Subject: Self-driving scrubber-dryer for our hire fleet

Hello,

We hire cleaning machines to contractors who work in supermarkets, hospitals and warehouses. They can't find night staff, so we want a robot floor scrubber-dryer that washes hard indoor floors by itself and leaves them dry enough to walk on. We would take 300 a year.

It should scrub at least 450 mm in one pass at 0.8 m/s or more, carry at least 20 litres of clean water and keep the dirty water aboard. Our depots charge 24 V machines. We need three hours on a charge at an average draw of 650 W.

The narrowest doors are 1,000 mm clear. Because of lifts it may be 1,250 mm long at most, and staff must see over it, so 1,200 mm high. Empty, it may weigh 150 kg. It travels lashed in vans that brake at up to 1 g. Full of water, it must manage 1:12 ramps and 10 mm thresholds. Floors have uneven joints, and the detergent is mildly alkaline.

Hirers are rough. They will shove it by hand with 400 N, scrape it along racking and leave it in a doorway with a flat battery, where one person must be able to push it away. Our depots must be able to replace damaged outer covers one at a time.

People walk about while it works. It must stop for them and for stair edges, with stop functions to performance level d of ISO 13849-1.

We can pay about €22,000 each, and tooling for the whole machine must stay under €120,000. We assume you have what any builder of such machines has: machining, casting and moulding suppliers, presswork, fabrication, plastics forming, 3D printing, rubber, coating and electronics.

Regards,
Fleet purchasing

The designer's answer:

**Grip decides which wheels drive**

I start with the machine full of clean water: about 128 kg dry, which is an estimate, plus 24 kg of water, so 152 kg. On a 1:12 ramp gravity pulls back with 152 × 9.81 / 12 = 124 N. I add 30 N for rolling and about 120 N for blades dragging on the floor. That makes 274 N while it scrubs uphill.

A driven, steered nose wheel would be compact. But with the tank full the centre of mass lies only about 140 mm ahead of the rear axle, so the nose carries some 44 kg. At a wet grip of 0.3 that gives 130 N, which is not enough. With the tools lifted, the two rear wheels carry 108 kg and grip with about 320 N, against the 154 N needed then. So they drive, they steer by their difference in speed, and a 75 mm castor rated at 100 kg leads.

On 200 mm tyres the ramp asks for 13.7 Nm a wheel. I buy 200 W brushless units with 30:1 planetary gears, giving 15 Nm rated, 30 Nm peak and 95 rpm, which is 1.0 m/s. The rim is dished, so the tyre's middle lies only 18 mm outside the outer bearing's. With 530 N on a wheel, that 6004 bearing carries 530 × 42 / 24 = 930 N, against a static rating of about 5 kN. The two units lie end to end in a box of 6.35 mm steel, with 18 mm between them.

**Two discs fit where one does not**

A single disc that scrubs nearly 500 mm would need nearly 500 mm of length. Between the tyres and the castor's sweep I have about 350. Two 246 mm discs, 250 apart, scrub 496 mm, and the castor swings in the hollow between them with about 9 mm to spare.

The discs hang on a deck with parallel levers, so they stay level as they rise. An actuator fixed rigidly to the deck would lose contact at every joint in the floor. Each actuator therefore pushes through a spring in a slotted link. The spring has 2.5 mm wire, a mean diameter of 15.5 and 18 coils, so its rate is 70,000 × 2.5⁴ / (8 × 15.5³ × 18) = 5.1 N/mm. Squeezed by 22 mm it adds 112 N to a deck of about 15 kg, or 130 N a brush. At a friction of 0.4 and a mean radius of 100 mm a brush needs 5.2 Nm, and its motor gives 6.4. The link floats 14 mm each way. At the stiff end the need touches 6.6 Nm, within the motor's 12 Nm peak. Pulling up, the pin reaches the slot's end and lifts the deck by 40 mm. The actuator can run out a further 14 mm as the bristles wear.

**A squeegee that gives way**

The rear blade is 754 mm wide, well over the scrubbed path. Its ends will meet rack legs. A fixed squeegee would take each blow as a wrench 345 mm off centre. Mine swings 12° each way on a pivot behind the axle, stops just short of the tyres and is centred by two springs. Acetal wall rollers stand 8 mm outside the steel ends. The knobs clamp in open slots, so a squeegee or mop that is badly caught pulls off. A felt mop behind wipes up the last film.

The squeegee and deck shell are stainless 304, because detergent stands on them. The frames further up are S235 with powder coat.

**Water high, battery low**

Putting the tanks low and the battery on top would ease lifting, but then water could neither run down to the pump nor drain through a hose. So the 19 kg battery sits on the chassis, and two tanks stand on a shelf 468 mm up. The battery slides out on the left.

The recovery tank works under vacuum. At a design value of 6 kPa a 360 × 430 mm wall carries 0.006 × 360 × 430 = 930 N. It gets 6 mm walls and flutes 28 mm deep. A ball shuts the air off before water can reach the vacuum motor.

**What €120,000 of tooling allows**

Injection moulds for a front shell, a lid and two sides of this size would use up the tooling budget. At 300 a year I vacuum-form the covers in 3 mm ABS and rotomould the tanks in HDPE. Forming asks for generous radii, draft and sunk screw seats; rotomoulding asks for even walls, with threaded bosses spin-welded on afterwards. Only the small rear pocket is injection moulded. Chassis and frame are laser cut, bent and welded, which needs no dedicated tools. Axles, pins, hubs and rollers are turned from bar.

The handle is 25.4 × 2 mm tube, and an offcut of it stiffens the squeegee's arm. A 400 N push, 130 mm above the upper bolts, puts 26 Nm in each leg. With the bolt hole taken out, the section modulus is about 510 mm³, so the stress is 51 N/mm², against a yield of 235.

**Stopping without the computer**

A configurable safety relay reads the stop button, bumper, safety lidar, wheel encoders, brake-release switches and five drop sensors. It cuts drives, brushes, vacuum and water by itself. The lidar's field reaches 600 mm ahead at 1 m/s, and I estimate a wet stop at 460 mm. Down a 1:12 ramp the slope takes 124 of the 320 N of grip and adds about 150 mm, so the field must grow. Two pull knobs under the lid release the brakes for pushing, and the relay cannot arm while either is out.

The brush motors' leads run forward on the left. Signals run mainly on the right, in saddles. The two brush hoses arch over and roll with the deck at one bend radius, so no joint is needed.

**Putting it together**

The chassis is welded first, then takes the squeegee arm, deck, castor and wheel modules. The upper frame is built separately with vacuum motor and tanks, and bolts down with eight M6 screws. The electronics tray, camera and bumper follow, then console, handle, battery and covers. Brushes, squeegee and mop go on last. The brushes hold by magnets and the squeegee by two knobs, so hirers can change them without tools.

**Against the brief**

- Scrubbing width: 496 mm, met overall. The discs leave 4 mm between them, which spreading bristles must cover. To be tested.
- Speed: 1.0 m/s, met.
- Clean water: 24 litres, met. The dirty tank takes 20, so it may call for emptying with some clean water left. I accept that to keep the machine short.
- Dry floor: to be tested.
- Run time: 25.6 V × 80 Ah / 650 W = 3.15 h, met with a new battery, missed once it has aged by five per cent. So I must go to 100 Ah: 25.6 × 100 / 650 = 3.9 h. Packed like this one, that battery would stand 215 × 100 / 80 = 269 mm high, 54 more than now, and the shelf leaves only 36. A denser pack or a higher shelf has to be worked out, with the weight and the way out past the left brake cable. At 0.8 m/s vacuum, brushes and drag take 300 + 218 + 120 = 638 W before losses and electronics, so 650 W is doubtful and the battery must be sized on a measured draw.
- Charging: the pack is 25.6 V. Whether your 24 V chargers suit lithium cells has to be asked.
- Doors: the mop cloth, 838 mm wide, is the widest piece. At full swing its corner reaches 490 mm from the centreline, so 1,000 mm is met in width, with 10 mm to spare on that side if the robot runs centred. Whether it steers that closely is to be tested.
- Racking: missed. The mop plate's ends stand 29 mm outside the wall rollers and catch first. The mop must shrink to under 772 mm, which also leaves doors 40 mm.
- Length 1,120 mm, or about 1,200 with the mop fully swung, and height 1,071 mm: met.
- Mass: about 128 kg by estimate, to be weighed.
- Ramp: met with the tools lifted, on torque and, at 0.3, on grip. Scrubbing uphill takes 13.7 of the rated 15 Nm before any drag from brushes and mop, and the tools take weight off the tyres, so torque and grip are both to be tested there.
- Threshold: the castor needs about 400 N, within the 600 N peak but beyond wet grip, so the robot must arrive with some speed. The drive tyres need a grip of 0.48 at the edge. To be tested, and a start from standstill worked out.
- Hand push: missed to the rear and to the side. Forward, the tube holds and the empty machine tips only at about 460 N; the beam that carries the handle is to be tested. A backward pull of about 140 N lifts the castor, and with the tools lifted two anti-tip rollers catch it after 13°. Beyond an estimated 200 N it tips over them. Sideways at handle height, 1,256 × 184 / 1,024 = 226 N tips it over the line from tyre to castor. Anti-tip rollers must stand at all four corners, so far out that the outline they form with the castor passes nowhere nearer than 400 × 1,024 / 1,256 = 326 mm to the centre of mass. What the tilt adds, and how they clear rack legs and the squeegee as it swings or pulls off, has to be worked out.
- Van braking: 1 g puts 186 N from the battery on its tray, which holds: 186 × 18 / 125 = 27 N/mm² in its lip, against 235. Lashing eyes must be added to the chassis. The rest is to be tested.
- Detergent: to be tested over time. The bare aluminium of the mop plate, brush hubs and wheel rims must be coated against it.
- Flat battery: the brakes release by hand. The lifts lock without current, though, and tools left down add 120 + 0.4 × 260 = 224 N of drag. They need a hand release before the pushing force is tested.
- Covers: each is screwed on and can be replaced singly, met, though the console comes off only after the lid, rear panel and handle. The light strip is bonded to its cheek, so the two are replaced together.
- Performance level d: missed at stair edges above 0.5 m/s, where stopping also depends on the camera and computer. The rest is to be assessed. One more drop sensor, higher up the front shell, must look over the bumper at floor farther ahead of the castor than the wet stop, about 610 mm down a ramp, and trip the relay itself. How a seat that faces so far down can be formed in the shell has to be worked out. Whether it reads wet floors, and tells a stair from the head of a 1:12 ramp, is to be tested. Stopping for people is to be tested ahead and missed in reverse: nothing looks backward for them, so it only creeps back at 0.1 m/s. A second safety lidar must watch behind the mop and stop it through the relay, which adds to the price. Where it can see past the suction hose and over the lifted mop has to be worked out.
- Price and tooling: not costed yet; release waits for it. Formed covers, rotomoulded tanks and laser-cut frames serve both.

One more weak spot is the mop plate. While it is lifted, 65 N pressing down on one end puts 65 × 288 / 107 = 175 N/mm² on it at the screw holes. That would bend 6063 aluminium for good, at a yield of about 170. A stiffer section would be heavier on the floor, so I keep the section and make it of 6061-T6, which yields at about 240. Beyond 240 × 107 / 288 = 89 N it still bends. A foot does that, so its brackets must reach farther out.

The model that follows doesn't yet have the anti-tip rollers at the corners, the farther-looking drop sensor, the rear lidar, the longer lidar field, the lashing eyes, the coating on the bare aluminium, the lifts' hand release, the shorter mop with its wider brackets or the larger battery. You won't get a machine released before all of these are in.

design.py (build123d, millimetres) builds the pieces and their assembly, and ends with product, the parts list, where each made piece names the folder of its shop programs. Part 1 of 5:

FILE: design.py
"""Autonomous floor scrubber-dryer. x is the robot's right, y its way forward; the origin lies on the floor under the wheel axle."""
from functools import cache
from itertools import accumulate
from math import asin, atan2, cos, degrees, hypot, radians, sin, tan

from build123d import *


# ---------------------------------------------------------------- stock
HEAVY, PLATE, SHEET, THIN = 6.35, 4.76, 3.04, 1.52  # sheet metal gauges
WALL, FORM_PLAY = 3, 0.15  # formed ABS covers, and how much thicker they may come out
BEND_RADIUS = {HEAVY: 7, PLATE: 5, SHEET: 4, THIN: 2}
CLEAR = {3: 3.4, 4: 4.5, 5: 5.5, 6: 6.6, 8: 9}  # ISO 273 clearance holes
STRETCH = 0.975  # rubber that grips is made so much under size
CLINCH = {3: 4.2, 4: 5.4, 5: 6.4, 6: 8.7}  # holes for self-clinching nuts
DOWEL_HOLE = 5.97  # press fit for ISO 2338 6 m6
SIDES = (1, -1)  # right, left
X, Y, Z = Vector(1, 0, 0), Vector(0, 1, 0), Vector(0, 0, 1)


def toward(yaw, pitch):
    """The direction so many degrees to the right of forward, and upward."""
    return Vector(sin(radians(yaw)) * cos(radians(pitch)), cos(radians(yaw)) * cos(radians(pitch)), sin(radians(pitch)))


def seat(at, out=Z):
    """A place whose z points along out and whose x lies level."""
    out = Vector(out).normalized()
    return Plane(at, x_dir=X if abs(out.X) < 1e-9 else Z.cross(out), z_dir=out).location


def ring(radius, count, start=0):
    return [Rot(0, 0, start + k * 360 / count) * Pos(radius, 0) for k in range(count)]


def grid(across, along):
    return [Pos(i * across / 2, j * along / 2) for i in (SIDES if across else (0,)) for j in (SIDES if along else (0,))]


def raised(places, by):
    return [p * Pos(0, 0, by) for p in places]


def flipped(places):
    return [p * Rot(180, 0, 0) for p in places]


def backs(places, grip):
    """Where the nuts stand for screws at these places."""
    return flipped(raised(places, -grip))


def side_seats(points, x, side):
    return [seat((side * x, y, z), X * side) for y, z in points]


def within(parents, places):
    return [a * b for a in parents for b in places]


# ---------------------------------------------------------------- skin
SEAM_X, CHEEK_X, CHEEK_ROUND, SEAM_GAP = 222, 244, 24, 1
ARCH = [(0, 0), (55, 0.022), (110, 0.095), (165, 0.27), (203, 0.61), (222, 1), (234, 1.45), (240.5, 1.95)]  # x, and the drop from the crest in rises
HOOD = [(498, 100, 100, 0), (501, 185, 100, 0), (499, 270, 100, 4), (488, 357, 100, 10), (466, 448, 102, 13), (443, 539, 103, 14), (420, 630, 103, 14),
        (394, 735, 103, 15), (367, 840, 100, 19), (327, 918, 88, 33), (272, 964, 68, 55), (190, 986, 54, 74), (110, 1003, 46, 80), (25, 1021, 36, 85),
        (-60, 1036, 24, 90)]  # sections from nose to hinge: y and z at the seam, rise, lean
HOOD_SPLIT = 9  # the section at which the lid meets the front shell
SHELL_PULL, LID_PULL, PLUG = toward(0, 8), Z, 230  # the ways they leave their forming plugs, and the plugs' depth
SHELL_LOW, SHELL_BACK, SHELL_STEP = 132, 440, 355
SHELL_BASE = Plane((0, 443, SHELL_LOW), x_dir=-X, z_dir=SHELL_PULL)  # the plane of the shell's back edges; its y runs up
SHELL_WING = 212  # how far up it the wings reach
LID_BACK, HINGE_Y, HINGE_Z, HINGE_LEAF = -37, -42, 1053, 5
LID_NOTCH = (195, 7)  # the lid's front edge is set back outside this x, by so much
CHEEK = [(-175, 100, 30), (-175, 990, 40), (-58, 1039, 90), (340, 955, 140), (553, 100, 30)]  # y, z, corner radius
CHEEK_TRIM = [(-200, 214, 0), (-120, 207, 0), (325, 203, 30), (356, 158, 15), (SHELL_BACK - 2, 143, 6), (SHELL_BACK - 2, SHELL_STEP + 2, 5), (520, SHELL_STEP + 2, 0)]
PANEL = [(-143, 276, 36), (-143, 928, 32), (-8, 957, 60), (295, 898, 107), (431, 272, 25)]
PANEL_CROWN, PANEL_ROUND, PANEL_BOSS, PANEL_PLAY = 9, 20, 4, 0.24
PANEL_SCREWS = [(-108, 312), (-112, 604), (-112, 900), (58, 912), (252, 850), (326, 598), (385, 310), (160, 306)]
SIDE_SONARS = [(131, 246), (292, 246)]
STRIP, STRIP_WIDE, STRIP_HIGH, TAPE_WIDE, TAPE_HIGH = [(-12, 997), (313, 928), (451, 374)], 16, 5, 10, 2
STRIP_BEND = 108
REAR_Y, REAR_RISE, REAR_LOW, REAR_CORNER = -175, 80, 205, 32
REAR = [(REAR_Y, 185 + 118 * k, REAR_RISE - tuck, 180) for k, tuck in enumerate((4, 2, 0, -1, -1, -1, 0, 0))]
NOTCH = [(240, 435), (203, 435), (203, 768), (176, 768), (176, 881), (240, 881)]  # x, z: the drain hose's niche
VENT_LONG, VENT_HIGH, VENT_Z = 124, 12, [910 - 24 * k for k in range(4)]
VENT_FIELD, VENT_FIELD_SIZE = seat((0, -250, sum(VENT_Z) / len(VENT_Z)), -Y), (144, 104)  # the vents lie in a sunk flat
FILTER_SIZE, FILTER_T = (140, 100, 6), 5
SOCKET, SOCKET_SIZE = seat((0, -251, 257), -Y), (28, 14)
POCKET, POCKET_WIDE, POCKET_HIGH, POCKET_OUT = seat((0, -249, 714), -Y), 176, 108, 92
POCKET_BEAD = (1.2, 8)  # round its rim: how far it stands out, and its height
POCKET_SCREWS, POCKET_DRAFT, POCKET_DRAIN = grid(100, 60), 2, (seat((0, -POCKET_HIGH / 2, 40), -Y), 8)
SLOPE = 19  # the console
CONSOLE = seat((0, -170, 993), toward(180, 90 - SLOPE))
BROW = [(-25, 1035, 24, 90), (-48, 1035, 24, 94), (-70, 1030, 24, 112), (-90, 1018, 23, 128), (-107, 1002, 21, 135), (-124, 985, 19, 135)]
SCREEN, SCREEN_SIZE = CONSOLE * Pos(0, -18), (160, 88, 8)
STOP_BUTTON, KEY_SWITCH = CONSOLE * Pos(-116, -12), CONSOLE * Pos(116, -12)
ANTENNA = Pos(0, -70, HINGE_Z)
LEAN = 14  # the front
FRONT = seat((0, 384, 610), toward(0, LEAN))  # the side frames' front edges; its y runs down
FRAME_X, FRAME_BACK, FRAME_NOSE, SPACER, PILLAR = CHEEK_X - WALL, -144, 406, 10, 50
FRONT_TAB, NOSE_TAB, REAR_TAB = (35, 92), (25, 110), (45, 80)  # how far the cover tabs are bent in, and where their screws stand
FRONT_TABS, NOSE_TAB_Z, REAR_TABS = (-215, -15, 195), 238, {1: (296, 919), -1: (296, 608, 919)}
FRONT_POSTS = [FRONT * Pos(s * FRAME_X, v) * Rot(0, s * (90 - FRONT_TAB[0]), 0) * Pos(-s * FRONT_TAB[1], 0) for s in SIDES for v in FRONT_TABS]
NOSE_POSTS = [seat((s * FRAME_X, FRAME_NOSE, NOSE_TAB_Z), Y) * Rot(0, s * (90 - NOSE_TAB[0]), 0) * Pos(-s * NOSE_TAB[1], 0) for s in SIDES]
SHELL_SCREWS = raised(FRONT_POSTS, SPACER + WALL) + raised(NOSE_POSTS, 2 * SPACER + WALL)


def rear_post(side, z):
    return seat((side * FRAME_X, FRAME_BACK, z), -Y) * Rot(0, side * (90 - REAR_TAB[0]), 0) * Pos(-side * REAR_TAB[1], 0)


REAR_POSTS = [rear_post(s, z) for s in SIDES for z in REAR_TABS[s]]
CONSOLE_POSTS = [CONSOLE * Pos(s * x, y, -WALL - PILLAR) for s in SIDES for x, y in ((195, 56), (146, -50))]
FRONT_LAMPS = [seat((s * 166, 569, 272), toward(s * 30, 3)) for s in SIDES]
REAR_LAMPS = [seat((s * 138, -237, 257), toward(180 - s * 14, 0)) for s in SIDES]
SONARS, SONAR_DISH = [seat((s * 98, 496, 698), toward(s * 10, 0)) for s in SIDES], 22  # they look level, out of dishes that run down the leaning shell
CAMERA_AT, CAMERA_LOOK = (0, 549, 536), toward(0, -22)  # its 58 degree field takes in the floor from 360 ahead of the bumper
CAMERA, CAMERA_SLOT = seat(CAMERA_AT, CAMERA_LOOK), (seat(CAMERA_AT, SHELL_PULL), 78, 20, 7)
LID_KNOB = seat((0, 318, 1015), toward(0, 71))
PANEL_HOLE, SONAR_HOLE = 22.5, 18.5  # for M22 and M18 panel units
SLOT_LOW, SLOT_TOP, SLOT_HALF = 163, 205, 212  # the lidar's slot
HINGE = Pos(0, HINGE_Y, HINGE_Z)
HINGE_SCREWS = {way: [HINGE * Pos(s * 42, way * 14) for s in SIDES] for way in SIDES}  # forward on the lid, rearward on the console
HANDLE_D, HANDLE_WALL, HANDLE_BEND, HANDLE_X, HANDLE_BACK, HANDLE_Z, HANDLE_FOOT = 25.4, 2, 45, 182, -283, 1024, 838
BEAM_Y = -135  # the beam that carries it
HANDLE_Y = BEAM_Y - HANDLE_D / 2
HANDLE_BOLTS = [seat((s * HANDLE_X, BEAM_Y - HANDLE_D, z), -Y) for s in SIDES for z in (852, 894)]
HANDLE_SLOT = (64, 30)

# ---------------------------------------------------------------- chassis and wheels
CHASSIS_TOP = 212
CHASSIS_UNDER = CHASSIS_TOP - PLATE
CHASSIS = [(24, -88, 10), (24, -140, 4), (136, -140, 8), (160, -192, 4), (194, -170, 4), (194, -140, 8), (238, -140, 6),
           (238, 400, 6), (226, 414, 10), (212, 502, 20), (120, 578, 40), (45, 590, 40)]
WHEEL_D, WHEEL_WIDE, RIM_D, SPOKES = 200, 58, 148, 6
BOX_X, BOX_BACK, BOX_FRONT, BOX_LOW = 195, -72, 90, 46
BOX_NOTCH, BOX_WEB = 42, (58, 108)  # the back wall is notched for the squeegee's arm and yoke: half the width, and the web left between
WHEELS = [seat((s * BOX_X, 0, WHEEL_D / 2), X * s) for s in SIDES]  # on the drive box; z runs outward
WHEEL_RATIO, BRUSH_RATIO = 30, 15
PILOT_D, FLANGE_D, FLANGE_T, GEAR_FACE = 84, 114, 8, -10  # bearing housing
CIRCLIP_GROOVE, AXLE_TAP = (44.5, 1.85), (6, 15, 18)  # DIN 472 42; thread, its depth and the hole's
BEARING_Z, CIRCLIP_Z, SEAL_Z = (-2, 22), 34, 38  # two 6004, 20 x 42 x 12
HUB_Z, HUB_FACE, RIM_Z = 47, 69, 17
GEAR_SCREWS, HOUSING_SCREWS = raised(ring(34, 4), FLANGE_T), raised(ring(50, 4, 45), FLANGE_T)
KEY_WIDE, KEY_LONG, KEY_SUNK, KEYWAY_OVER = 5, 20, 3, 2.3  # DIN 6885 A 5 x 5
GEAR_SHAFT, HUB_SHAFT = 14, 16
AXLE_KEYS = [seat((GEAR_SHAFT / 2 - KEY_SUNK, 0, -23), X), seat((HUB_SHAFT / 2 - KEY_SUNK, 0, 57.5), X)]
CASTER, CASTER_WHEEL, CASTER_TRAIL, CASTER_PLATE = Pos(0, 515, 112), 75, 25, 4
CASTER_AXLE = seat((0, CASTER.position.Y - CASTER_TRAIL, CASTER_WHEEL / 2), X)
CASTER_HOLES = grid(60, 50)  # plate 77 x 67
CASTER_SCREWS = within([CASTER * Pos(0, 0, -CASTER_PLATE) * Rot(180, 0, 0)], CASTER_HOLES)
NOSE_WIDE, NOSE_BACK, NOSE_FRONT, NOSE_Z = 104, 470, 554, CASTER.position.Z
BUMPER_Z, BUMPER_SIZE = 125, (21, 32)
BUMPER_SCREWS = within([Pos(0, 576, NOSE_Z + 2 * PLATE)], grid(48, 0))
BUMPER_POSTS, POST_D, POST_LONG = [Pos(s * 203, 470, NOSE_Z + 2 * PLATE) for s in SIDES], 12.7, CHASSIS_UNDER - NOSE_Z - 2 * PLATE
POST_TAP = (5, 12, 15)  # thread, its depth and the hole's
# Drop sensors look steeply down: through the bumper carrier ahead of the caster and of each tyre, and from the chassis behind each tyre
DROP_PITCH, DROP_UP, DROP_BRACKET, DROP_FOOT = 60, 8, 28, 12  # degrees down, the seat's height, the bracket's width and the length of its foot
NOSE_DROPS = [Pos(x, y, NOSE_Z + 2 * PLATE) * Rot(0, 0, -yaw) for x, y, yaw in (*[(s * 184, 532, s * 55) for s in SIDES], (0, 581, 0))]
TAIL_DROPS = [Pos(s * 182, -190, CHASSIS_TOP) * Rot(0, 0, -s * 147) for s in SIDES]
DROP_SEAT, DROP_WINDOW = seat((0, 0, DROP_UP), toward(0, -DROP_PITCH)), (Pos(0, 6), 24, 30, 12)
DROP_SENSORS = within(NOSE_DROPS + TAIL_DROPS, [DROP_SEAT])
LIDAR, LIDAR_HEAD, LIDAR_HOLES = Pos(0, 545, CHASSIS_TOP), 64, grid(86, 0)
LINER_BACK, LINER_SCREWS = 507, [seat((s * 110, 492, CHASSIS_UNDER - THIN), -Z) for s in SIDES]
LOOM_SLOT = (Pos(0, 0, CHASSIS_TOP), 210, 26, 13)
RELEASE_Y, RELEASE_X, RELEASE_Z, RELEASE_RADIUS, RELEASE_STOP = 74, 176, -177, 30, 23  # the brakes' release cables: where they rise, and their place on a brake
RELEASE_LEAF = 4  # the thickness of the release's lever and lugs
RELEASE_CAMS = [Vector(s * (BOX_X + RELEASE_Z), 0, WHEEL_D / 2 + RELEASE_RADIUS) for s in SIDES]
RELEASE_SWITCHES = [seat(cam - Y * (RELEASE_STOP - RELEASE_LEAF), Y) for cam in RELEASE_CAMS]
GROMMETS, GROMMET_HOLE = [Pos(s * x, y, CHASSIS_TOP) for x, y in ((170, 470), (RELEASE_X, RELEASE_Y)) for s in SIDES], 20
TIP_D, TIP_CLEAR = 40, 25  # anti-tip rollers; they clear a 20 mm sill and the foot of a 1:12 ramp
TIP_AXLES = [Vector(s * 150, -115, TIP_CLEAR + TIP_D / 2) for s in SIDES]

# ---------------------------------------------------------------- pivots and lifts
PIN_D, BUSH_D, FORK_IN, LEVER_WIDE = 10, 12, 60, 57
FORK_OUT = FORK_IN + 2 * SHEET
LEVER, LEVER_DROP, DECK_LIFT = 170, 7, 40
LEVER_ROOTS = [Vector(0, 122, z) for z in (112, 156)]
LEVER_TIPS = [root + toward(0, -LEVER_DROP) * LEVER for root in LEVER_ROOTS]
ARM_ROOT, ARM_LIFT = Vector(0, 50, 175), 12  # lifted, the blades clear the floor by 40 and the hanging mop by 55
LINK_EYES = [Vector(0, 345, 100), Vector(0, -112, 100)]  # on the deck, on the squeegee arm
LINK_D, LINK_BORE, LINK_FLOOR, LINK_TOP, LINK_PIN, LINK_DRAIN, FLOAT = 28, 20.24, 12, 124, 98, 5, 14
BRUSH_WEAR = 14  # the deck's actuator runs out so much further as the bristles wear
LOAD_SPRING, CENTRING_SPRING = (2.5, 18, 76), (3, 18, 70)  # wire, outside, fitted length
ACTUATOR_Z, ROD_D, GEAR_HEAD = 440, 20, (19, 40, 78)  # the head's offset from the rod, its width and length
STRUT_WAY = (Pos(0, LINK_EYES[0].Y + GEAR_HEAD[0], CHASSIS_TOP), GEAR_HEAD[1] + 10, GEAR_HEAD[2] + 10, 24)  # the deck's actuator comes up through the chassis with the deck
ROD_EYES = [eye + Z * LINK_PIN for eye in LINK_EYES]
TOP_EYES = [Vector(0, eye.Y, ACTUATOR_Z) for eye in LINK_EYES]
ACTUATORS = [Pos(eye) * Rot(0, 0, turn) for eye, turn in zip(TOP_EYES, (0, 180))]
LONG_PINS = [seat(p + X * FORK_OUT / 2, X) for p in (*LEVER_TIPS, *LEVER_ROOTS, ARM_ROOT, *LINK_EYES)]
LINK_FLATS = 26
SHORT_GRIP = LINK_FLATS + 0.4
SHORT_PINS = [seat(p + X * SHORT_GRIP / 2, X) for p in (*ROD_EYES, *TOP_EYES, *TIP_AXLES)]
PIN_PLAY = 0.55
BUSHES = [seat(p + X * s * LEVER_WIDE / 2, X * s) for p in (LEVER_ROOTS[0], LEVER_TIPS[0], LEVER_ROOTS[1], LEVER_TIPS[1], ARM_ROOT) for s in SIDES]

# ---------------------------------------------------------------- brush deck
DECK_Y, DECK_TOP, DECK_FLAT, BRUSH_X, BRUSH_D = 365, 65, 131, 125, 246  # DECK_FLAT: from a brush's axis to the deck's flanges
BRUSHES = [Pos(s * BRUSH_X, DECK_Y, 0) * Rot(0, 0, 90 - 90 * s) for s in SIDES]
SKIRT_T, SKIRT_RUN, SKIRT_SET = 3, 114, 10  # slots let the skirts be set so much higher
SKIRT_SCREWS = [Rot(0, 0, a) * seat((DECK_FLAT + SKIRT_T + THIN, v, 33), X) for a, row in ((-60, (-27, 45)), (0, (-45, 45)), (60, (-45, 27))) for v in row]
SKIRT_GRIP, DECK_RIB_Y = THIN + SKIRT_T + SHEET, DECK_Y + 60
MOTOR_FLANGE, MOTOR_PILOT = 6, 50
MOTOR_SCREWS = raised(ring(48, 4, 45), DECK_TOP + MOTOR_FLANGE)
BRUSH_TOP, BRUSH_HUB, BRUSH_DOWELS = 40, (34, 58), ring(28, 3, 60)
BRUSH_KEY = seat((GEAR_SHAFT / 2 - KEY_SUNK, 0, 46.5), X)
NIPPLES, NIPPLE_HIGH = [Pos(s * BRUSH_X, DECK_Y - 68, DECK_TOP) for s in SIDES], 22
FEED_WAYS, FEED_WAY_D = [p * Pos(0, -2, CHASSIS_TOP - DECK_TOP) for p in NIPPLES], 25  # the brushes' feed hoses rise with the deck, clear of these grommets' bores

# ---------------------------------------------------------------- squeegee and mop
SQUEEGEE_TOP, BLADE_T, WALL_LOW, BAND_LOW = 48, 3, 16, 11
SQUEEGEE_UNDER, BLADE_PACK = SQUEEGEE_TOP - SHEET, PLATE + BLADE_T + THIN
REAR_ARC = (555, 782, 28.5, 1, (-27, -19, -7, 7, 19, 27))  # centre y, radius of the suction chamber, half angle, the way its layers go, screws
FRONT_ARC = (957, 1150, 18.5, -1, (-17, -10, -3, 3, 10, 17))
SPIGOT, SPIGOT_D, SPIGOT_WALL, SPIGOT_HIGH = Pos(0, -210, SQUEEGEE_TOP), 31.75, 1.5, 40  # for a 32 mm hose cuff
ROLLER_D, ROLLER_STEM, SHOULDER_HOLE, ROLLERS = 82, 30, 6.1, [Pos(s * 345, -114, SQUEEGEE_TOP) for s in SIDES]
SUPPORT_D, SUPPORT_STEM, WASHER_T = 36, 16, 1.6
FLARE = 2  # in use the support wheels are set so much higher in their slots and the blades lie over; drawn with straight blades
SUPPORTS = [seat((s * 194, -234, SUPPORT_D / 2), X * s) for s in SIDES]
YOKE_TOP = SQUEEGEE_TOP + PLATE
SWING, SWING_RANGE, STOP_RADIUS, THRUST_D, THRUST_T, SLEEVE_D = Pos(0, -108, YOKE_TOP), 12, 38, 50, 3, 16
STOP_BOLT, ARM_TUBE, ARM_WEB = SWING * Pos(0, -STOP_RADIUS), seat((-FORK_IN / 2, -76, 150), X), Pos(0, -17, 163)
FOOT_Z = YOKE_TOP + THRUST_T
FOOT_TOP = FOOT_Z + PLATE
SLEEVE_LONG = THRUST_T + PLATE + 1.3
CENTRING_Y, CENTRING_Z = -144, 80
CENTRING = [seat((s * FORK_OUT / 2, CENTRING_Y, CENTRING_Z), X * s) for s in SIDES]
CENTRING_ENDS = [p * Pos(0, 0, CENTRING_SPRING[2]) * Rot(180, 0, 0) for p in CENTRING]
KNOB_X, KNOB_Y = 120, -202  # the knobs clamp in open slots: a squeegee or mop that is caught pulls off
KNOBS = [Pos(s * KNOB_X, KNOB_Y, YOKE_TOP + PLATE) for s in SIDES]
MOP_LONG, MOP_WIDE, MOP_Y, CLOTH_T, MOP_TOP, MOP_RIB = 830, 96, -445, 8, 14, 28
MOP_BAR_D, MOP_BAR_LONG, MOP_ARM_WIDE, MOP_RANGE, MOP_STOP = 15.875, 224, 16, 15, 28
MOP_BAR_TAP = (6, 16, 20)  # thread, its depth and the hole's
MOP_Z, MOP_LIFT, MOP_STEM, MOP_EYE = 41, 8, 8, 8.1  # the arms' height, their swing each way, the shoulder that they swing on and their bore
MOP_NECK = 40  # the lugs' width ahead of their ears; they bear a foot on the lifted mop
MOP_ROOT, MOP_HINGE = Vector(0, -262, MOP_Z), Vector(0, -386, MOP_Z)
MOP_X, MOP_EAR_X = MOP_BAR_LONG / 2 - 0.5, MOP_BAR_LONG / 2 - 0.3 - WASHER_T  # the outer faces of the brackets and of the lugs' ears
MOP_PIVOTS = [seat(MOP_ROOT + X * s * (MOP_EAR_X + WASHER_T), X * s) for s in SIDES]
MOP_KNOBS = [seat(MOP_HINGE + X * s * (MOP_BAR_LONG / 2 + HEAVY), X * s) for s in SIDES]
MOP_SCREWS = within([Pos(0, MOP_Y, MOP_TOP + SHEET)], grid(2 * (MOP_X + 15), 2 * MOP_RIB))
MOP_STOP_ANGLE = degrees(asin((MOP_ARM_WIDE / 2 + 3.5) / MOP_STOP)) + MOP_RANGE
MOP_STOPS = [seat(MOP_HINGE + X * s * MOP_X + toward(0, -way * MOP_STOP_ANGLE) * MOP_STOP, X * s) for s in SIDES for way in SIDES]  # M4 heads under and over the arms

# ---------------------------------------------------------------- upper frame, tanks and electrics
FRAME_IN = FRAME_X - SHEET
FRAME = [(-140, 222, 3), (-140, 968, 15), (-55, 998, 30), (150, 956, 30), (216, 956, 4), (310, 893, 20), (443, 361, 5), (402, 361, 5), (402, 222, 3)]
FRAME_WINDOW = [(-30, 530, 20), (-75, 872, 20), (60, 888, 20), (222, 828, 20), (296, 530, 20)]
GATE_BACK, GATE_FRONT, GATE_TOP = 80, 272, 322
LOW_WINDOWS = {1: [((20, 374), 120, 92, 20), ((300, 379), 120, 102, 20)],  # on the right for the pump and its hoses: middle, width, height, radius
               -1: [(((GATE_BACK + GATE_FRONT) / 2, 319), GATE_FRONT - GATE_BACK, 246, 6)]}  # on the left the battery slides out
FRAME_FEET = {1: [(-130, 385)], -1: [(-130, GATE_BACK - 10), (GATE_FRONT + 10, 385)]}
GATE_SEATS = [p for p in PANEL_SCREWS if GATE_BACK < p[0] < GATE_FRONT and p[1] < GATE_TOP]
GATE_SCREWS = [Pos(-220, y, CHASSIS_TOP + SHEET) for y in (105, 235)]
FRAME_SCREWS = [Pos(s * 220, y, CHASSIS_TOP + SHEET) for s in SIDES for y in (-110, 55, 315, 365)]
BUFFER_HIGH, BUFFERS = 43, [Pos(s * 195, 190, 966) for s in SIDES]
RELEASE_KNOBS, RELEASE_BUSH = [Pos(s * 200, 166, BUFFERS[0].position.Z) for s in SIDES], 10  # under the lid; pulled and turned, they hold the brakes open and the drives off
FLANK_SONARS = [p for s in SIDES for p in side_seats(SIDE_SONARS, FRAME_X, s)]
SHELF_Z, SHELF_BACK, SHELF_FRONT = 468, BEAM_Y, 388
SHELF_UNDER = SHELF_Z - SHEET
SHELF_GROMMETS = [Pos(s * 196, RELEASE_Y, SHELF_Z) for s in SIDES]
BATTERY, BATTERY_SIZE = Pos(0, 180, CHASSIS_TOP + THIN), (330, 175, 215)
PAD_SIZE, PAD_T, PAD_GAP = (76, 20, 2), 6, 4  # firm EPDM sponge on the clamps, squeezed by a third on the battery's top and ends
CLAMPS = within([BATTERY], ring(0, 2))
CLAMP_PADS = [seat((BATTERY_SIZE[0] / 2 - 16, 0, BATTERY_SIZE[2] + PAD_GAP), -Z) * Rot(0, 0, 90), seat((BATTERY_SIZE[0] / 2 + PAD_GAP, 0, 20), -X)]
CLAMP_SCREWS = within([BATTERY * Pos(0, 0, SHEET - THIN)], grid(382, 50))
BATTERY_PLUGS = {name: BATTERY * seat((x, -BATTERY_SIZE[1] / 2, 86.5), -Y) for name, x in (("charge plus", -150), ("plus", -127), ("minus", -104), ("charge minus", -74), ("data", -52))}
TANK_WIDE, TANK_HIGH, TANK_DRAFT, NECK_D, NECK_HIGH, MOUTH_D = 360, 430, 1, 158, 9, 140
RECOVERY, SOLUTION = (53, 236, 6), (278, 190, 5)  # middle in y, length, wall; they take 20 L of dirty water and 24 L of clean
FLUTE_X, FLUTE_WIDE, FLUTE_DEEP = 120, 40, 28  # the recovery tank's flutes carry its vacuum
TANK_PORTS = {"pipe": 46, "fitting": 28, "vent": 4}
PIPE_THREAD, FITTING_THREAD, BOSS_HIGH, BOSS_PILOT = (41.9, 2.3), (21, 1.8), 12, 5  # G 1 1/4 and G 1/2 in spin-welded bosses: diameter, pitch
ELBOW_OUT, ELBOW_TAIL = 33, 50
TANK_TOP = SHELF_Z + TANK_HIGH
MOUTH, GASKET_T, TANK_LID_T = Pos(53, RECOVERY[0], TANK_TOP + NECK_HIGH), 4, 2.5
APRON, FILLER_D = (220, 116, 12), 100  # the filler lies in a dish that leads spills into the tank: width, length, depth
FILLER = Pos(0, SOLUTION[0], TANK_TOP - APRON[2])
TIE_X, TIE_Y, TIE_LONG, CLAMP_BAR = 152, 177, 470, (19.05, 1.5, 260)
TIES = [Pos(s * TIE_X, TIE_Y, 0) for s in SIDES]
LUG_T = 9.5
VACUUM, VACUUM_LUGS = Pos(-FLUTE_X, -45, SHELF_UNDER), [p * Pos(0, 0, -LUG_T) * Rot(180, 0, 0) for p in ring(82, 3, 90)]
DUCT_D, DUCT_OUT, CUFF = 38.1, 44, 22  # the air's pipes and spigots, the hoses on them, and how far these are pushed on
FLOAT_PORT, CAGE_SPIGOT = Pos(-95, RECOVERY[0], TANK_TOP), 36
BALL_D, SEAT_D, SEAT_Z, CAGE_FLOOR = 42, 32, -80, -149  # the cage hangs on a drop tube; the ball seats while the water is still 40 under the inlet's lip
BALL = FLOAT_PORT * Pos(0, 0, CAGE_FLOOR + BALL_D / 2)
BALL_RISE = SEAT_Z - (BALL_D ** 2 - SEAT_D ** 2) ** 0.5 / 2 - CAGE_FLOOR - BALL_D / 2
STANDPIPE, VACUUM_GASKET_T = (DUCT_D, 2, round(TANK_TOP + CAGE_SPIGOT - SHELF_UNDER)), 6  # it stands dry, outside the tank
BEND_ENDS = [Vector(p.position.X, p.position.Y, TANK_TOP + CAGE_SPIGOT - CUFF) for p in (VACUUM, FLOAT_PORT)]
VACUUM_OUTLET, MUFFLER, MUFFLER_HIGH, MUFFLER_HOLE = seat((90, 45, -36), X), Pos(95, -106, CHASSIS_TOP), 76, 40  # the exhaust leaves under the chassis
EXHAUST_ENDS = [VACUUM * VACUUM_OUTLET * Pos(0, 0, -CUFF), MUFFLER * Pos(0, 0, MUFFLER_HIGH)]
PUMP, PUMP_HOLES, PUMP_PORTS, PUMP_SOCKET = Pos(153, -50, CHASSIS_TOP), grid(66, 60), [Pos(s * 16, 48, 70) for s in SIDES], seat((0, -61, 26), -Y)
VALVE, VALVE_HOLES = Pos(0, 296, CHASSIS_TOP), [Pos(s * 26, 12) for s in SIDES]
VALVE_TEE, FEED_LOOP = Pos(0, -6, 42), 70  # the feed hoses arch so high over its two upright tails
VALVE_TAILS = raised(within([VALVE_TEE], grid(50, 0)), NIPPLE_HIGH)
STRAINER, STRAINER_HOLES, STRAINER_TAILS = Pos(186, 250, CHASSIS_TOP), grid(32, 0), grid(0, 36)  # under the right cheek; with its bowl off it drains the tank
CAMERA_DEEP, CAMERA_SNOUT = 38, 16
CAMERA_SCREWS = within([CAMERA * Pos(0, 0, -CAMERA_DEEP - SHEET) * Rot(180, 0, 0)], grid(45, 0))
BRACKET_SCREWS = within([seat((0, SHELF_FRONT + SHEET, 486), Y)], grid(45, 0))
TRAY = seat((0, BEAM_Y - SHEET, 0), -Y)  # its y runs up
TRAY_SCREWS = [TRAY * Pos(x, z) for x, z in ((68, 490), (-14, 490), (100, 862), (-100, 862))]  # two in the shelf, two in the beam
UNITS = {"computer": (62, 765, 160, 100, 48), "wheel driver": (-95, 785, 104, 70, 32), "brush driver": (-95, 690, 104, 70, 32),
         "contactor": (-122, 608, 50, 44, 44), "safety relay": (12, 538, 104, 70, 32), "converter": (-120, 535, 56, 44, 24)}  # x, z, width, height, depth
UNIT_EAR, STUD_HIGH = 3, 14
UNIT_STUDS = {"contactor": [(-15, -12), (-15, 12)], "brush driver": [(-42, 22), (-16, 22)], "wheel driver": [(-42, 22), (-16, 22)]}  # for ring lugs: in and out, plus and minus
FUSES, FUSE_SIZE = [Pos(x, -25, CHASSIS_TOP) * Rot(0, 0, 90) for x in (-138, -178)], (50, 26, 26)  # main, charging
FUSE_HOLES, FUSE_STUDS = grid(FUSE_SIZE[0] + 12, 0), grid(32, 0)
UNIT_SCREWS = [TRAY * Pos(x + s * (wide / 2 + 6), z, UNIT_EAR) for x, z, wide, _, _ in UNITS.values() for s in SIDES]
BOARD_SIZE, BOARD_STAND, BOARD_HOLES = (160, 100, 1.6), 8, grid(150, 90) + grid(0, 90)
BOARD = TRAY * Pos(70, 635, BOARD_STAND)
BOARD_PLUGS = {"supply": (-60, -42), "deck": (-38, -42), "squeegee": (-16, -42), "pump": (14, -42), "valve": (28, -42), "brakes": (43, -42),
               "stop": (20, -15), "link": (-37, 42), "key": (-62, -20), "fan": (14, 42), "levels": (60, 42),
               "lamp 1": (73, -20), "lamp 2": (73, -12), "lamp 3": (66, -42), "lamp 4": (57, -42), "strip 1": (73, -4), "strip 2": (73, 4),
               "sonar 1": (43, 42), "sonar 2": (30, 42), "sonar 3": (53, 3), "sonar 4": (60, 14), "sonar 5": (35, 3), "sonar 6": (47, 14)}
FAN, FAN_HOLES = TRAY * Pos(0, 868, PILLAR), grid(71.5, 71.5)
FAN_FEET, BOARD_FEET = raised(within([FAN], FAN_HOLES), -PILLAR), raised(within([BOARD], BOARD_HOLES), -BOARD_STAND)
SADDLE_UP, LOW_LOOM, HIGH_LOOM = 18, 448, 690  # a bundle's distance from its wall, and the heights of the looms that run forward
DROPS = {"plus": -140, "brush": -108, "minus": -76, "wheel": -44, "board": 100}  # where the bundles run down the tray
SADDLES = [*[TRAY * Pos(x, LOW_LOOM) for x in DROPS.values()],
           *[Pos(s * FRAME_IN, y, z) * Rot(0, -s * 90, 0) for s, z, row in ((1, HIGH_LOOM, (-85, 320)), (1, LOW_LOOM, (20, 330)), (-1, LOW_LOOM, (20, 330))) for y in row]]
STRIP_SOCKETS = [seat((s * FRAME_IN, STRIP[0][0], 925), -X * s) for s in SIDES]  # reached under the lid
NICHE_Y, NICHE_X = -170, 165
HOSE_D, HOSE_BORE = 32, 25
HOSE_CAP = seat((221, -204, 782), (-0.5, 0, 1))
HOSE_CLIP = seat(((HOSE_CAP * Pos(0, 0, 26)).position.X, NICHE_Y - THIN / 2, (HOSE_CAP * Pos(0, 0, 26)).position.Z), -Y)


def frame_seats(side):
    """Where covers, spacers and the lid's buffer are screwed to a side frame."""
    posts = [p for p in FRONT_POSTS + NOSE_POSTS + REAR_POSTS + BUFFERS if p.position.X * side > 0]
    return posts + side_seats([p for p in PANEL_SCREWS if side > 0 or p not in GATE_SEATS], FRAME_X, side)


def tank_seat(tank, out, along, z):
    """A place on a tank's drafted wall."""
    above = z - SHELF_Z - TANK_HIGH / 2
    reach = (TANK_WIDE if out.X else tank[1]) / 2 - abs(above) * tan(radians(TANK_DRAFT))
    return seat(Vector(0, tank[0], z) + out * reach, out + Z * tan(radians(TANK_DRAFT)) * (1 if above > 0 else -1)) * Pos(along, 0)


INLET = tank_seat(RECOVERY, -Y, FLUTE_X / 2, 860)
LEVEL_SWITCHES = [tank_seat(RECOVERY, X, 0, 775), tank_seat(SOLUTION, X, 0, 505)]  # full, 70 under the inlet's lip; empty
SUMP_D, DRAIN, OUTLET = 76, *[seat((122, y, SHELF_Z - NECK_HIGH), -Z) * Rot(0, 0, 180) for y in (25, 310)]  # the sumps locate the tanks in the shelf
PIPE_PORTS, FITTING_PORTS = [INLET, DRAIN, FLOAT_PORT], [*LEVEL_SWITCHES, OUTLET]
SUCTION = (INLET * Pos(0, -ELBOW_TAIL, ELBOW_OUT)).position
DRAIN_CUFF = DRAIN * seat((0, CUFF - ELBOW_TAIL, ELBOW_OUT), -Y)
DRAIN_WAY = [DRAIN_CUFF.position, DRAIN_CUFF.position - Y * 65, (127, -136, 439), (245, -209, 491), (372, -183, 572), *[(HOSE_CAP * Pos(0, 0, z)).position for z in (-100, 15)]]
HOSE_WAY, HOSE_WAY_D = Pos(SUCTION.X, SUCTION.Y, SHELF_Z), 50


# ================================================================ features
def outline(points, plane=Plane.XY):
    """A polygon of (u, v) or (u, v, corner radius)."""
    turn = sum(a[0] * b[1] - a[1] * b[0] for a, b in zip(points, [*points[1:], points[0]]))
    with BuildSketch(mode=Mode.PRIVATE) as sketch:
        Polygon(*[p[:2] for p in (points if turn > 0 else points[::-1])], align=None)
        for u, v, radius in (p for p in points if len(p) > 2 and p[2]):
            fillet(sketch.vertices().sort_by_distance((u, v, 0))[0], radius)
    return plane * sketch.sketch


def oblong(place, wide, high, radius=0):
    with BuildSketch(mode=Mode.PRIVATE) as sketch:
        if 2 * radius >= min(wide, high):
            SlotOverall(max(wide, high), min(wide, high), rotation=0 if wide > high else 90) if wide != high else Circle(wide / 2)
        else:
            RectangleRounded(wide, high, radius) if radius else Rectangle(wide, high)
    return place * sketch.sketch


def both(points):
    """An outline that is symmetric in u, from its right half."""
    return [*points, *[(-p[0], *p[1:]) for p in points[::-1] if p[0]]]


def shrunk(points, by):
    """A counter-clockwise outline of (u, v, corner radius), moved inward all round."""
    corners, moved = [Vector(*p[:2]) for p in points], []
    for k, corner in enumerate(corners):
        before, after = (corner - corners[k - 1]).normalized(), (corners[k + 1 - len(corners)] - corner).normalized()
        corner += Z.cross(before + after) * (by / (1 + before.dot(after)))
        moved.append((corner.X, corner.Y, points[k][2] + (-by if before.cross(after).Z > 0 else by)))
    return moved


def block(x, y, z, mode=Mode.ADD):
    with Locations((sum(x) / 2, sum(y) / 2, sum(z) / 2)):
        Box(abs(x[1] - x[0]), abs(y[1] - y[0]), abs(z[1] - z[0]), mode=mode)


def boss(places, d, low, high, mode=Mode.ADD):
    with Locations(*raised(places, (low + high) / 2)):
        Cylinder(d / 2, abs(high - low), mode=mode)


def drill(places, d, deep=8, above=1):
    boss(places, d, -deep, above, Mode.SUBTRACT)


def window(place, wide, high, radius, deep=8):
    extrude(oblong(place, wide, high, radius), deep, both=True, mode=Mode.SUBTRACT)


def turned(profile, mode=Mode.ADD):
    """A round body about z from (radius, z)."""
    revolve(outline(profile, Plane.XZ), Axis.Z, mode=mode)


def dent(places, wide, high, inset, slant=62, deep=8, radius=None):
    """A flat seat sunk into a formed cover; inset is 0 on its face and the wall on its back."""
    radius = radius or min(wide, high) / 2
    floor = inset * tan(radians(45 - slant / 2))
    mouth = floor + (deep + inset) * tan(radians(slant))
    for place in places:
        if wide == high:
            with Locations(place * Pos(0, 0, (deep - inset) / 2) * Rot(0, 0, 50)):
                Cone(wide / 2 + floor, wide / 2 + mouth, deep + inset, mode=Mode.SUBTRACT)
        else:
            loft([oblong(place * Pos(0, 0, z), wide + 2 * g, high + 2 * g, radius + g) for z, g in ((-inset, floor), (deep, mouth))], ruled=True, mode=Mode.SUBTRACT)


def arch_points(rise, inset, count=28):
    """The covers' cross curve, from left to right: x, and the height over the seam."""
    rows = [*[(-x, drop) for x, drop in ARCH[:0:-1]], *ARCH]
    run = [0, *accumulate(hypot(b[0] - a[0], REAR_RISE * (b[1] - a[1])) for a, b in zip(rows, rows[1:]))]
    curve = Edge.make_spline([(x, rise * (1 - drop)) for x, drop in rows], parameters=run).geom_adaptor()
    return [Vector(curve.Value(t)) + Vector(curve.DN(t, 1)).normalized().cross(Z) * inset for t in (run[-1] * k / count for k in range(count + 1))]


def section_plane(y, z, lean):
    return Plane((0, y, z), x_dir=X, z_dir=X.cross(toward(0, lean)))


def arch(y, z, rise, lean, inset=0):
    """A section of the covers through the seam point y, z."""
    points = arch_points(rise, inset)
    return section_plane(y, z, lean) * Face(Wire([Edge.make_spline(points), Edge.make_line(points[-1], points[0])]))


def skin(rows, first, last, inset):
    """The smooth face through the sections from first to last; with the wall as inset, the cover's back."""
    seam, shape = (Edge.make_spline([(*row[i:i + 2], k) for k, row in enumerate(rows)], parameters=list(range(len(rows)))).geom_adaptor() for i in (0, 2))
    net = []
    for k in range(3 * first, 3 * last + 1):
        (y, z, _), (rise, lean, _) = seam.Value(k / 3).Coord(), shape.Value(k / 3).Coord()
        net.append([section_plane(y, z, lean).from_local_coords(p) for p in arch_points(rise, inset)])
    return Face.make_surface_from_array_of_points(net, tol=0.1, min_deg=3, max_deg=5)


def bent(points, thick, plane=Plane.XY, radius=None):
    """The section of a bent strip whose middle runs through the points."""
    radius = radius or BEND_RADIUS[thick]
    points = [Vector(*p) for p in points]
    ways = [(b - a).normalized() for a, b in zip(points, points[1:])]
    left, right = [], []
    for point, before, after in zip(points, [ways[0], *ways], [*ways, ways[-1]]):
        mitre, turn = Z.cross(before + after) * (thick / 2 / (1 + before.dot(after))), before.cross(after).Z
        for s, edge in ((1, left), (-1, right)):
            corner = point + mitre * s
            edge.append((corner.X, corner.Y, (abs(turn) > 1e-9) * (radius + thick * (turn * s < 0))))
    return outline(left + right[::-1], plane)


def sheet(points, plane, low, high, mode=Mode.ADD):
    """An outline drawn on a plane, between two heights over it."""
    extrude(outline(points, plane.offset(min(low, high))), abs(high - low), dir=plane.z_dir, mode=mode)


def fold(points, thick, plane, low, high, radius=None):
    extrude(bent(points, thick, plane.offset(min(low, high)), radius), abs(high - low), dir=plane.z_dir)


def channel(wide, thick, web, tip, plane, low, high):
    """A U of this outer width, with the outside of its web at web and its legs' tips at tip."""
    middle = web + thick / 2 * (1 if tip > web else -1)
    fold(both([((wide - thick) / 2, tip), ((wide - thick) / 2, middle)]), thick, plane, low, high)


def open_slots(places, wide, way):
    """Slots that run from the places out through the edge that lies this way along y."""
    for place in places:
        window(place * Pos(0, way * 15), wide, wide + 30, wide, 12)


def cross_holes(points, d):
    drill([seat(p, X) for p in points], d, 40, 40)


def key_slot(place, high=KEY_WIDE, mode=Mode.SUBTRACT):
    extrude(oblong(place, KEY_WIDE, KEY_LONG, KEY_WIDE), high, mode=mode)


def keyway(bore, low, high):
    block((0, bore / 2 + KEYWAY_OVER), (-KEY_WIDE / 2, KEY_WIDE / 2), (low, high), Mode.SUBTRACT)


def hexagon(flats, low, high, mode=Mode.ADD):
    with BuildSketch(Plane.XY.offset(low), mode=Mode.PRIVATE) as sketch:
        RegularPolygon(flats / 2, 6, major_radius=False)
    extrude(sketch.sketch, high - low, mode=mode)


def round_part(profile):
    with BuildPart() as part:
        turned(profile)
    return part.part


def tube(bore, outside, high, low=0):
    return round_part([(bore / 2, low), (outside / 2, low), (outside / 2, high), (bore / 2, high)])


def swept_tube(path, bore, outside):
    with BuildPart() as part:
        with BuildSketch(Plane(path @ 0, z_dir=path % 0)):
            Circle(outside / 2)
            Circle(bore / 2, mode=Mode.SUBTRACT)
        sweep(path=path)
    return part.part


# ================================================================ covers
def split_line(gap):
    """Where the lid meets the front shell, seen from the side: an inner and an outer point."""
    y, z, _, lean = HOOD[HOOD_SPLIT]
    points = [Vector(0, y, z) + toward(0, lean) * reach + toward(0, lean + 90) * gap for reach in (-100, 140)]
    return [(p.Y, p.Z) for p in points]


def front_form(inset):
    with BuildPart() as form:
        add(Solid.extrude(skin(HOOD, 0, HOOD_SPLIT + 1, inset), SHELL_PULL * -(PLUG + 5 * inset)))
        dent(SHELL_SCREWS, 12, 12, inset, slant=66, deep=8)
        dent(FRONT_LAMPS, 32, 32, inset)
        dent(SONARS, 26, 26, inset, deep=SONAR_DISH)
    return form.part


def section_line(y, z, rise, lean, reach=260, shift=0):
    """A section of the front shell, as it falls on the shell's base plane."""
    plane = section_plane(y, z, lean).offset(shift)
    points = [SHELL_BASE.to_local_coords(plane.from_local_coords(p)) for p in arch_points(rise, WALL / 2) if abs(p.X) < reach]
    return [(p.X, p.Y) for p in points]


def level_line(z, reach=260):
    return section_line(HOOD[1][0], z, *HOOD[1][2:], reach)


def lidar_slot():
    low, top = level_line(SLOT_LOW, SLOT_HALF), level_line(SLOT_TOP, SLOT_HALF)
    with BuildSketch(mode=Mode.PRIVATE) as sketch:
        with BuildLine():
            Spline(*low)
            Spline(*top)
            Line(low[0], top[0])
            Line(low[-1], top[-1])
        make_face()
        fillet(sketch.vertices(), 6)
    return SHELL_BASE * sketch.sketch


def shell_outline():
    edge = SEAM_X - SEAM_GAP
    low, top = level_line(SHELL_LOW, 236), section_line(*HOOD[HOOD_SPLIT], 232, -SEAM_GAP)
    with BuildSketch(mode=Mode.PRIVATE) as sketch:
        with BuildLine():
            Spline(*low)
            Spline(*top)
            for k, s in ((0, 1), (-1, -1)):
                Polyline(low[k], (s * 241, low[k][1]), (s * 241, top[k][1]), top[k])
        make_face()
        add(outline(both([(250, -60), (250, SHELL_WING), (edge, SHELL_WING, 8.5), (edge, 900)])), mode=Mode.INTERSECT)
    return SHELL_BASE * sketch.sketch


def make_front_shell():
    with BuildPart() as shell:
        add(front_form(0))
        extrude(shell_outline(), 250, dir=SHELL_PULL, mode=Mode.INTERSECT)
        add(front_form(WALL), mode=Mode.SUBTRACT)
        extrude(lidar_slot(), 250, dir=SHELL_PULL, mode=Mode.SUBTRACT)
        window(*CAMERA_SLOT, 14)
        drill(SHELL_SCREWS, CLEAR[5])
        drill(FRONT_LAMPS, PANEL_HOLE)
        drill(SONARS, SONAR_HOLE)
    return shell.part


def lid_form(inset):
    with BuildPart() as form:
        add(Solid.extrude(skin(HOOD, HOOD_SPLIT - 1, len(HOOD) - 1, inset), LID_PULL * -(PLUG + 5 * inset)))
        dent([HINGE], 124, 56, inset, radius=8)
        dent([LID_KNOB], 16, 16, inset)
    return form.part


def lid_front():
    """The lid's front edge from left to right, with a finger notch at each end."""
    x, deep = LID_NOTCH
    half = [(x - 3 * deep, SEAM_GAP), (x, SEAM_GAP + deep), (SEAM_X + 20, SEAM_GAP + deep)]
    return [Vector(s * x, *split_line(gap)[0]) for s in (-1, 1) for x, gap in half[::s]]


def make_lid():
    with BuildPart() as lid:
        add(lid_form(0))
        extrude(outline([(LID_BACK, 900), *split_line(SEAM_GAP), (400, 1100), (LID_BACK, 1100)], Plane.YZ), SEAM_X - SEAM_GAP, both=True, mode=Mode.INTERSECT)
        add(lid_form(WALL), mode=Mode.SUBTRACT)
        for start, knee, end in (lid_front()[3:], lid_front()[2::-1]):
            extrude(Face(Wire.make_polygon([2 * start - knee, knee, end, end + 2 * (start - knee)])), 240, dir=toward(0, HOOD[HOOD_SPLIT][3]), mode=Mode.SUBTRACT)
        drill(HINGE_SCREWS[1], CLEAR[5])
        drill([LID_KNOB], CLEAR[6])
    return lid.part


def cheek_form(inset, side):
    with BuildPart() as form:
        with BuildSketch(Plane.YZ.offset(side * (CHEEK_X - inset))):
            add(outline(CHEEK))
            offset(amount=-inset) if inset else None
        extrude(amount=CHEEK_ROUND + 6 - inset, dir=-X * side)
        fillet(form.faces().sort_by(Axis.X)[-1 if side > 0 else 0].edges(), CHEEK_ROUND - inset)
    return form.part


def cheek_trim():
    return outline([*CHEEK_TRIM, (520, 1100), (-200, 1100)], Plane.YZ.offset(SEAM_X))


def make_right_cheek():
    with BuildPart() as cheek:
        add(cheek_form(0, 1))
        add(cheek_form(WALL, 1), mode=Mode.SUBTRACT)
        extrude(cheek_trim(), 40, mode=Mode.INTERSECT)
        drill(side_seats(PANEL_SCREWS, CHEEK_X, 1), CLEAR[5])
        drill(side_seats(SIDE_SONARS, CHEEK_X, 1), PANEL_HOLE)
        drill(side_seats(STRIP[:1], CHEEK_X, 1), 7)  # the light strip's lead
    return cheek.part


def mirrored(part):
    with BuildPart() as other:
        add(part.mirror(Plane.YZ))
    return other.part


def make_left_cheek():
    return mirrored(make_right_cheek())


def panel_form(inset):
    with BuildPart() as form:
        with BuildSketch(Plane.YZ.offset(CHEEK_X - PANEL_ROUND)):
            add(outline(PANEL))
            offset(amount=-inset) if inset else None
        extrude(amount=PANEL_ROUND + PANEL_CROWN - inset)
        fillet(form.faces().sort_by(Axis.X)[-1].edges(), PANEL_ROUND - inset)
        dent(side_seats(PANEL_SCREWS, CHEEK_X + PANEL_BOSS + WALL, 1), 11, 11, inset, slant=55)
    return form.part


def make_right_panel():
    with BuildPart() as panel:
        add(panel_form(0))
        split(bisect_by=Plane.YZ.offset(CHEEK_X + PANEL_PLAY))
        add(panel_form(WALL), mode=Mode.SUBTRACT)
        drill(side_seats(PANEL_SCREWS, CHEEK_X + PANEL_BOSS + WALL, 1), CLEAR[5])
    return panel.part


def make_panel_boss():
    with BuildPart() as pad:
        boss([Pos()], 14, 0, PANEL_BOSS)
        drill([Pos(0, 0, PANEL_BOSS)], CLEAR[5])
    return pad.part


def make_left_panel():
    return mirrored(make_right_panel())


def strip_face(wide):
    with BuildSketch(mode=Mode.PRIVATE) as sketch:
        with BuildLine():
            FilletPolyline(*STRIP, radius=STRIP_BEND)
            offset(amount=wide / 2)
        make_face()
    return Plane.YZ.offset(CHEEK_X) * sketch.sketch


def make_right_diffuser():
    with BuildPart() as diffuser:
        extrude(strip_face(STRIP_WIDE), STRIP_HIGH, dir=X)
        extrude(strip_face(TAPE_WIDE), TAPE_HIGH, dir=X, mode=Mode.SUBTRACT)
    return diffuser.part


def make_left_diffuser():
    return mirrored(make_right_diffuser())


def make_led_tape():
    with BuildPart() as tape:
        extrude(strip_face(TAPE_WIDE - 2), TAPE_HIGH - 0.5, dir=X)
    return tape.part

def rear_form(inset):
    with BuildPart() as form:
        add(Solid.extrude(skin(REAR, 0, len(REAR) - 1, inset), Y * (PLUG + 5 * inset)))
        dent(raised(REAR_POSTS, SPACER + WALL), 12, 12, inset, slant=56)
        dent(REAR_LAMPS, 32, 32, inset)
        dent([POCKET], POCKET_WIDE + 2, POCKET_HIGH + 2, inset, radius=8)
        dent([SOCKET], 38, 24, inset, radius=6)
        dent([VENT_FIELD], *VENT_FIELD_SIZE, inset, radius=8)
    return form.part


def rear_outline():
    """The rear panel seen from behind; its top edge follows the console's slope."""
    edge = SEAM_X + SEAM_GAP
    top = [(p.X, CONSOLE.position.Z + 1 + (REAR_Y - p.Y - CONSOLE.position.Y) * tan(radians(SLOPE))) for p in arch_points(REAR_RISE, 0)]
    with BuildSketch(mode=Mode.PRIVATE) as sketch:
        with BuildLine():
            Spline(*top)
            Polyline(top[-1], (top[-1][0], 0), (top[0][0], 0), top[0])
        make_face()
        add(outline(both([(edge, REAR_LOW, REAR_CORNER), (edge, 1100)])), mode=Mode.INTERSECT)
        add(outline([(x, z, 7) for x, z in NOTCH]), mode=Mode.SUBTRACT)
        with Locations(*[(0, z) for z in VENT_Z]):
            RectangleRounded(VENT_LONG, VENT_HIGH, 3.5, mode=Mode.SUBTRACT)
        with Locations((0, SOCKET.position.Z)):
            RectangleRounded(*SOCKET_SIZE, 3.5, mode=Mode.SUBTRACT)
    return Plane.XZ * sketch.sketch


def make_rear_panel():
    with BuildPart() as panel:
        add(rear_form(0))
        extrude(rear_outline(), 300, dir=-Y, mode=Mode.INTERSECT)
        split(bisect_by=Plane.XZ.offset(SEAM_GAP - REAR_Y))
        add(rear_form(WALL), mode=Mode.SUBTRACT)
        drill(raised(REAR_POSTS, SPACER + WALL), CLEAR[5])
        drill(REAR_LAMPS, PANEL_HOLE)
        drill(within([POCKET], POCKET_SCREWS), CLEAR[4])
    return panel.part


def make_vent_filter():
    with BuildPart() as pad:
        extrude(oblong(Pos(), *FILTER_SIZE), FILTER_T)
    return pad.part


def console_form(inset):
    with BuildPart() as form:
        add(Solid.extrude(skin(BROW, 0, len(BROW) - 1, inset), -Z * (100 + inset)))
        extrude(oblong(CONSOLE * Pos(0, 0, -inset), 500, 220), 150 + inset, dir=-Z)
        dent([HINGE], 124, 76, inset, radius=8, deep=12)
    return form.part


def console_outline():
    """The console seen from above: it lies inside the rear panel and between the cheeks."""
    with BuildSketch(mode=Mode.PRIVATE) as sketch:
        add(arch(REAR_Y, 0, REAR_RISE, 180, WALL + SEAM_GAP))
        add(outline(both([(230, -125), (230, 0)])))
        add(outline(both([(SEAM_X - SEAM_GAP, -300), (SEAM_X - SEAM_GAP, 2 * HINGE_Y - LID_BACK)])), mode=Mode.INTERSECT)
        with Locations(*[(s * HANDLE_X, HANDLE_Y - (HANDLE_SLOT[0] - HANDLE_SLOT[1]) / 2) for s in SIDES]):
            SlotOverall(*HANDLE_SLOT, rotation=90, mode=Mode.SUBTRACT)
        add(oblong(Pos(0, SCREEN.position.Y), *SCREEN_SIZE), mode=Mode.SUBTRACT)
    return sketch.sketch


def make_console():
    with BuildPart() as console:
        add(console_form(0))
        extrude(Pos(0, 0, 950) * console_outline(), 150, dir=Z, mode=Mode.INTERSECT)
        add(console_form(WALL), mode=Mode.SUBTRACT)
        drill([STOP_BUTTON, KEY_SWITCH], PANEL_HOLE)
        drill([ANTENNA], CLEAR[6])
        drill(raised(CONSOLE_POSTS, PILLAR + WALL) + HINGE_SCREWS[-1], CLEAR[5], 4)
    return console.part


def make_handle():
    right = [(HANDLE_X, HANDLE_Y, HANDLE_FOOT), (HANDLE_X, HANDLE_Y, HANDLE_Z), (HANDLE_X, HANDLE_BACK, HANDLE_Z)]
    with BuildPart() as handle:
        with BuildLine() as path:
            FilletPolyline(*both(right), radius=HANDLE_BEND)
        with BuildSketch(Plane(right[0])):
            Circle(HANDLE_D / 2)
            Circle(HANDLE_D / 2 - HANDLE_WALL, mode=Mode.SUBTRACT)
        sweep(path=path.wire())
        drill(HANDLE_BOLTS, CLEAR[6], 40)
    return handle.part


def pocket_form(inset):
    def plan(y, slim):
        return outline(both([(POCKET_WIDE / 2 - inset - slim, inset, 6 - inset), (POCKET_WIDE / 2 - inset - slim, POCKET_OUT - inset - 2 * slim, 70 - inset - slim)]), Plane.XZ.offset(-y))

    with BuildPart() as form:
        loft([plan(y, (POCKET_HIGH / 2 - y) * tan(radians(POCKET_DRAFT))) for y in (inset - POCKET_HIGH / 2, POCKET_HIGH / 2 + 1 + inset)])
        fillet(form.edges().group_by(Axis.Y)[0], 4.5 - inset)
    return form.part


def pocket_rim():
    """What lies over the pocket's sloping rim."""
    top = POCKET_HIGH / 2
    with BuildPart() as over:
        sheet([(top, -20), (top, 12), (top - 30, POCKET_OUT + 20), (top + 20, POCKET_OUT + 20), (top + 20, -20)], Plane.YZ, -110, 110)
    return over.part


def pocket_outside():
    out, high = POCKET_BEAD
    with BuildPart() as form:
        add(pocket_form(-out))
        add(Pos(0, -high) * pocket_rim(), mode=Mode.INTERSECT)
        split(bisect_by=Plane.XY.offset(high))
        add(pocket_form(0))
    return form.part
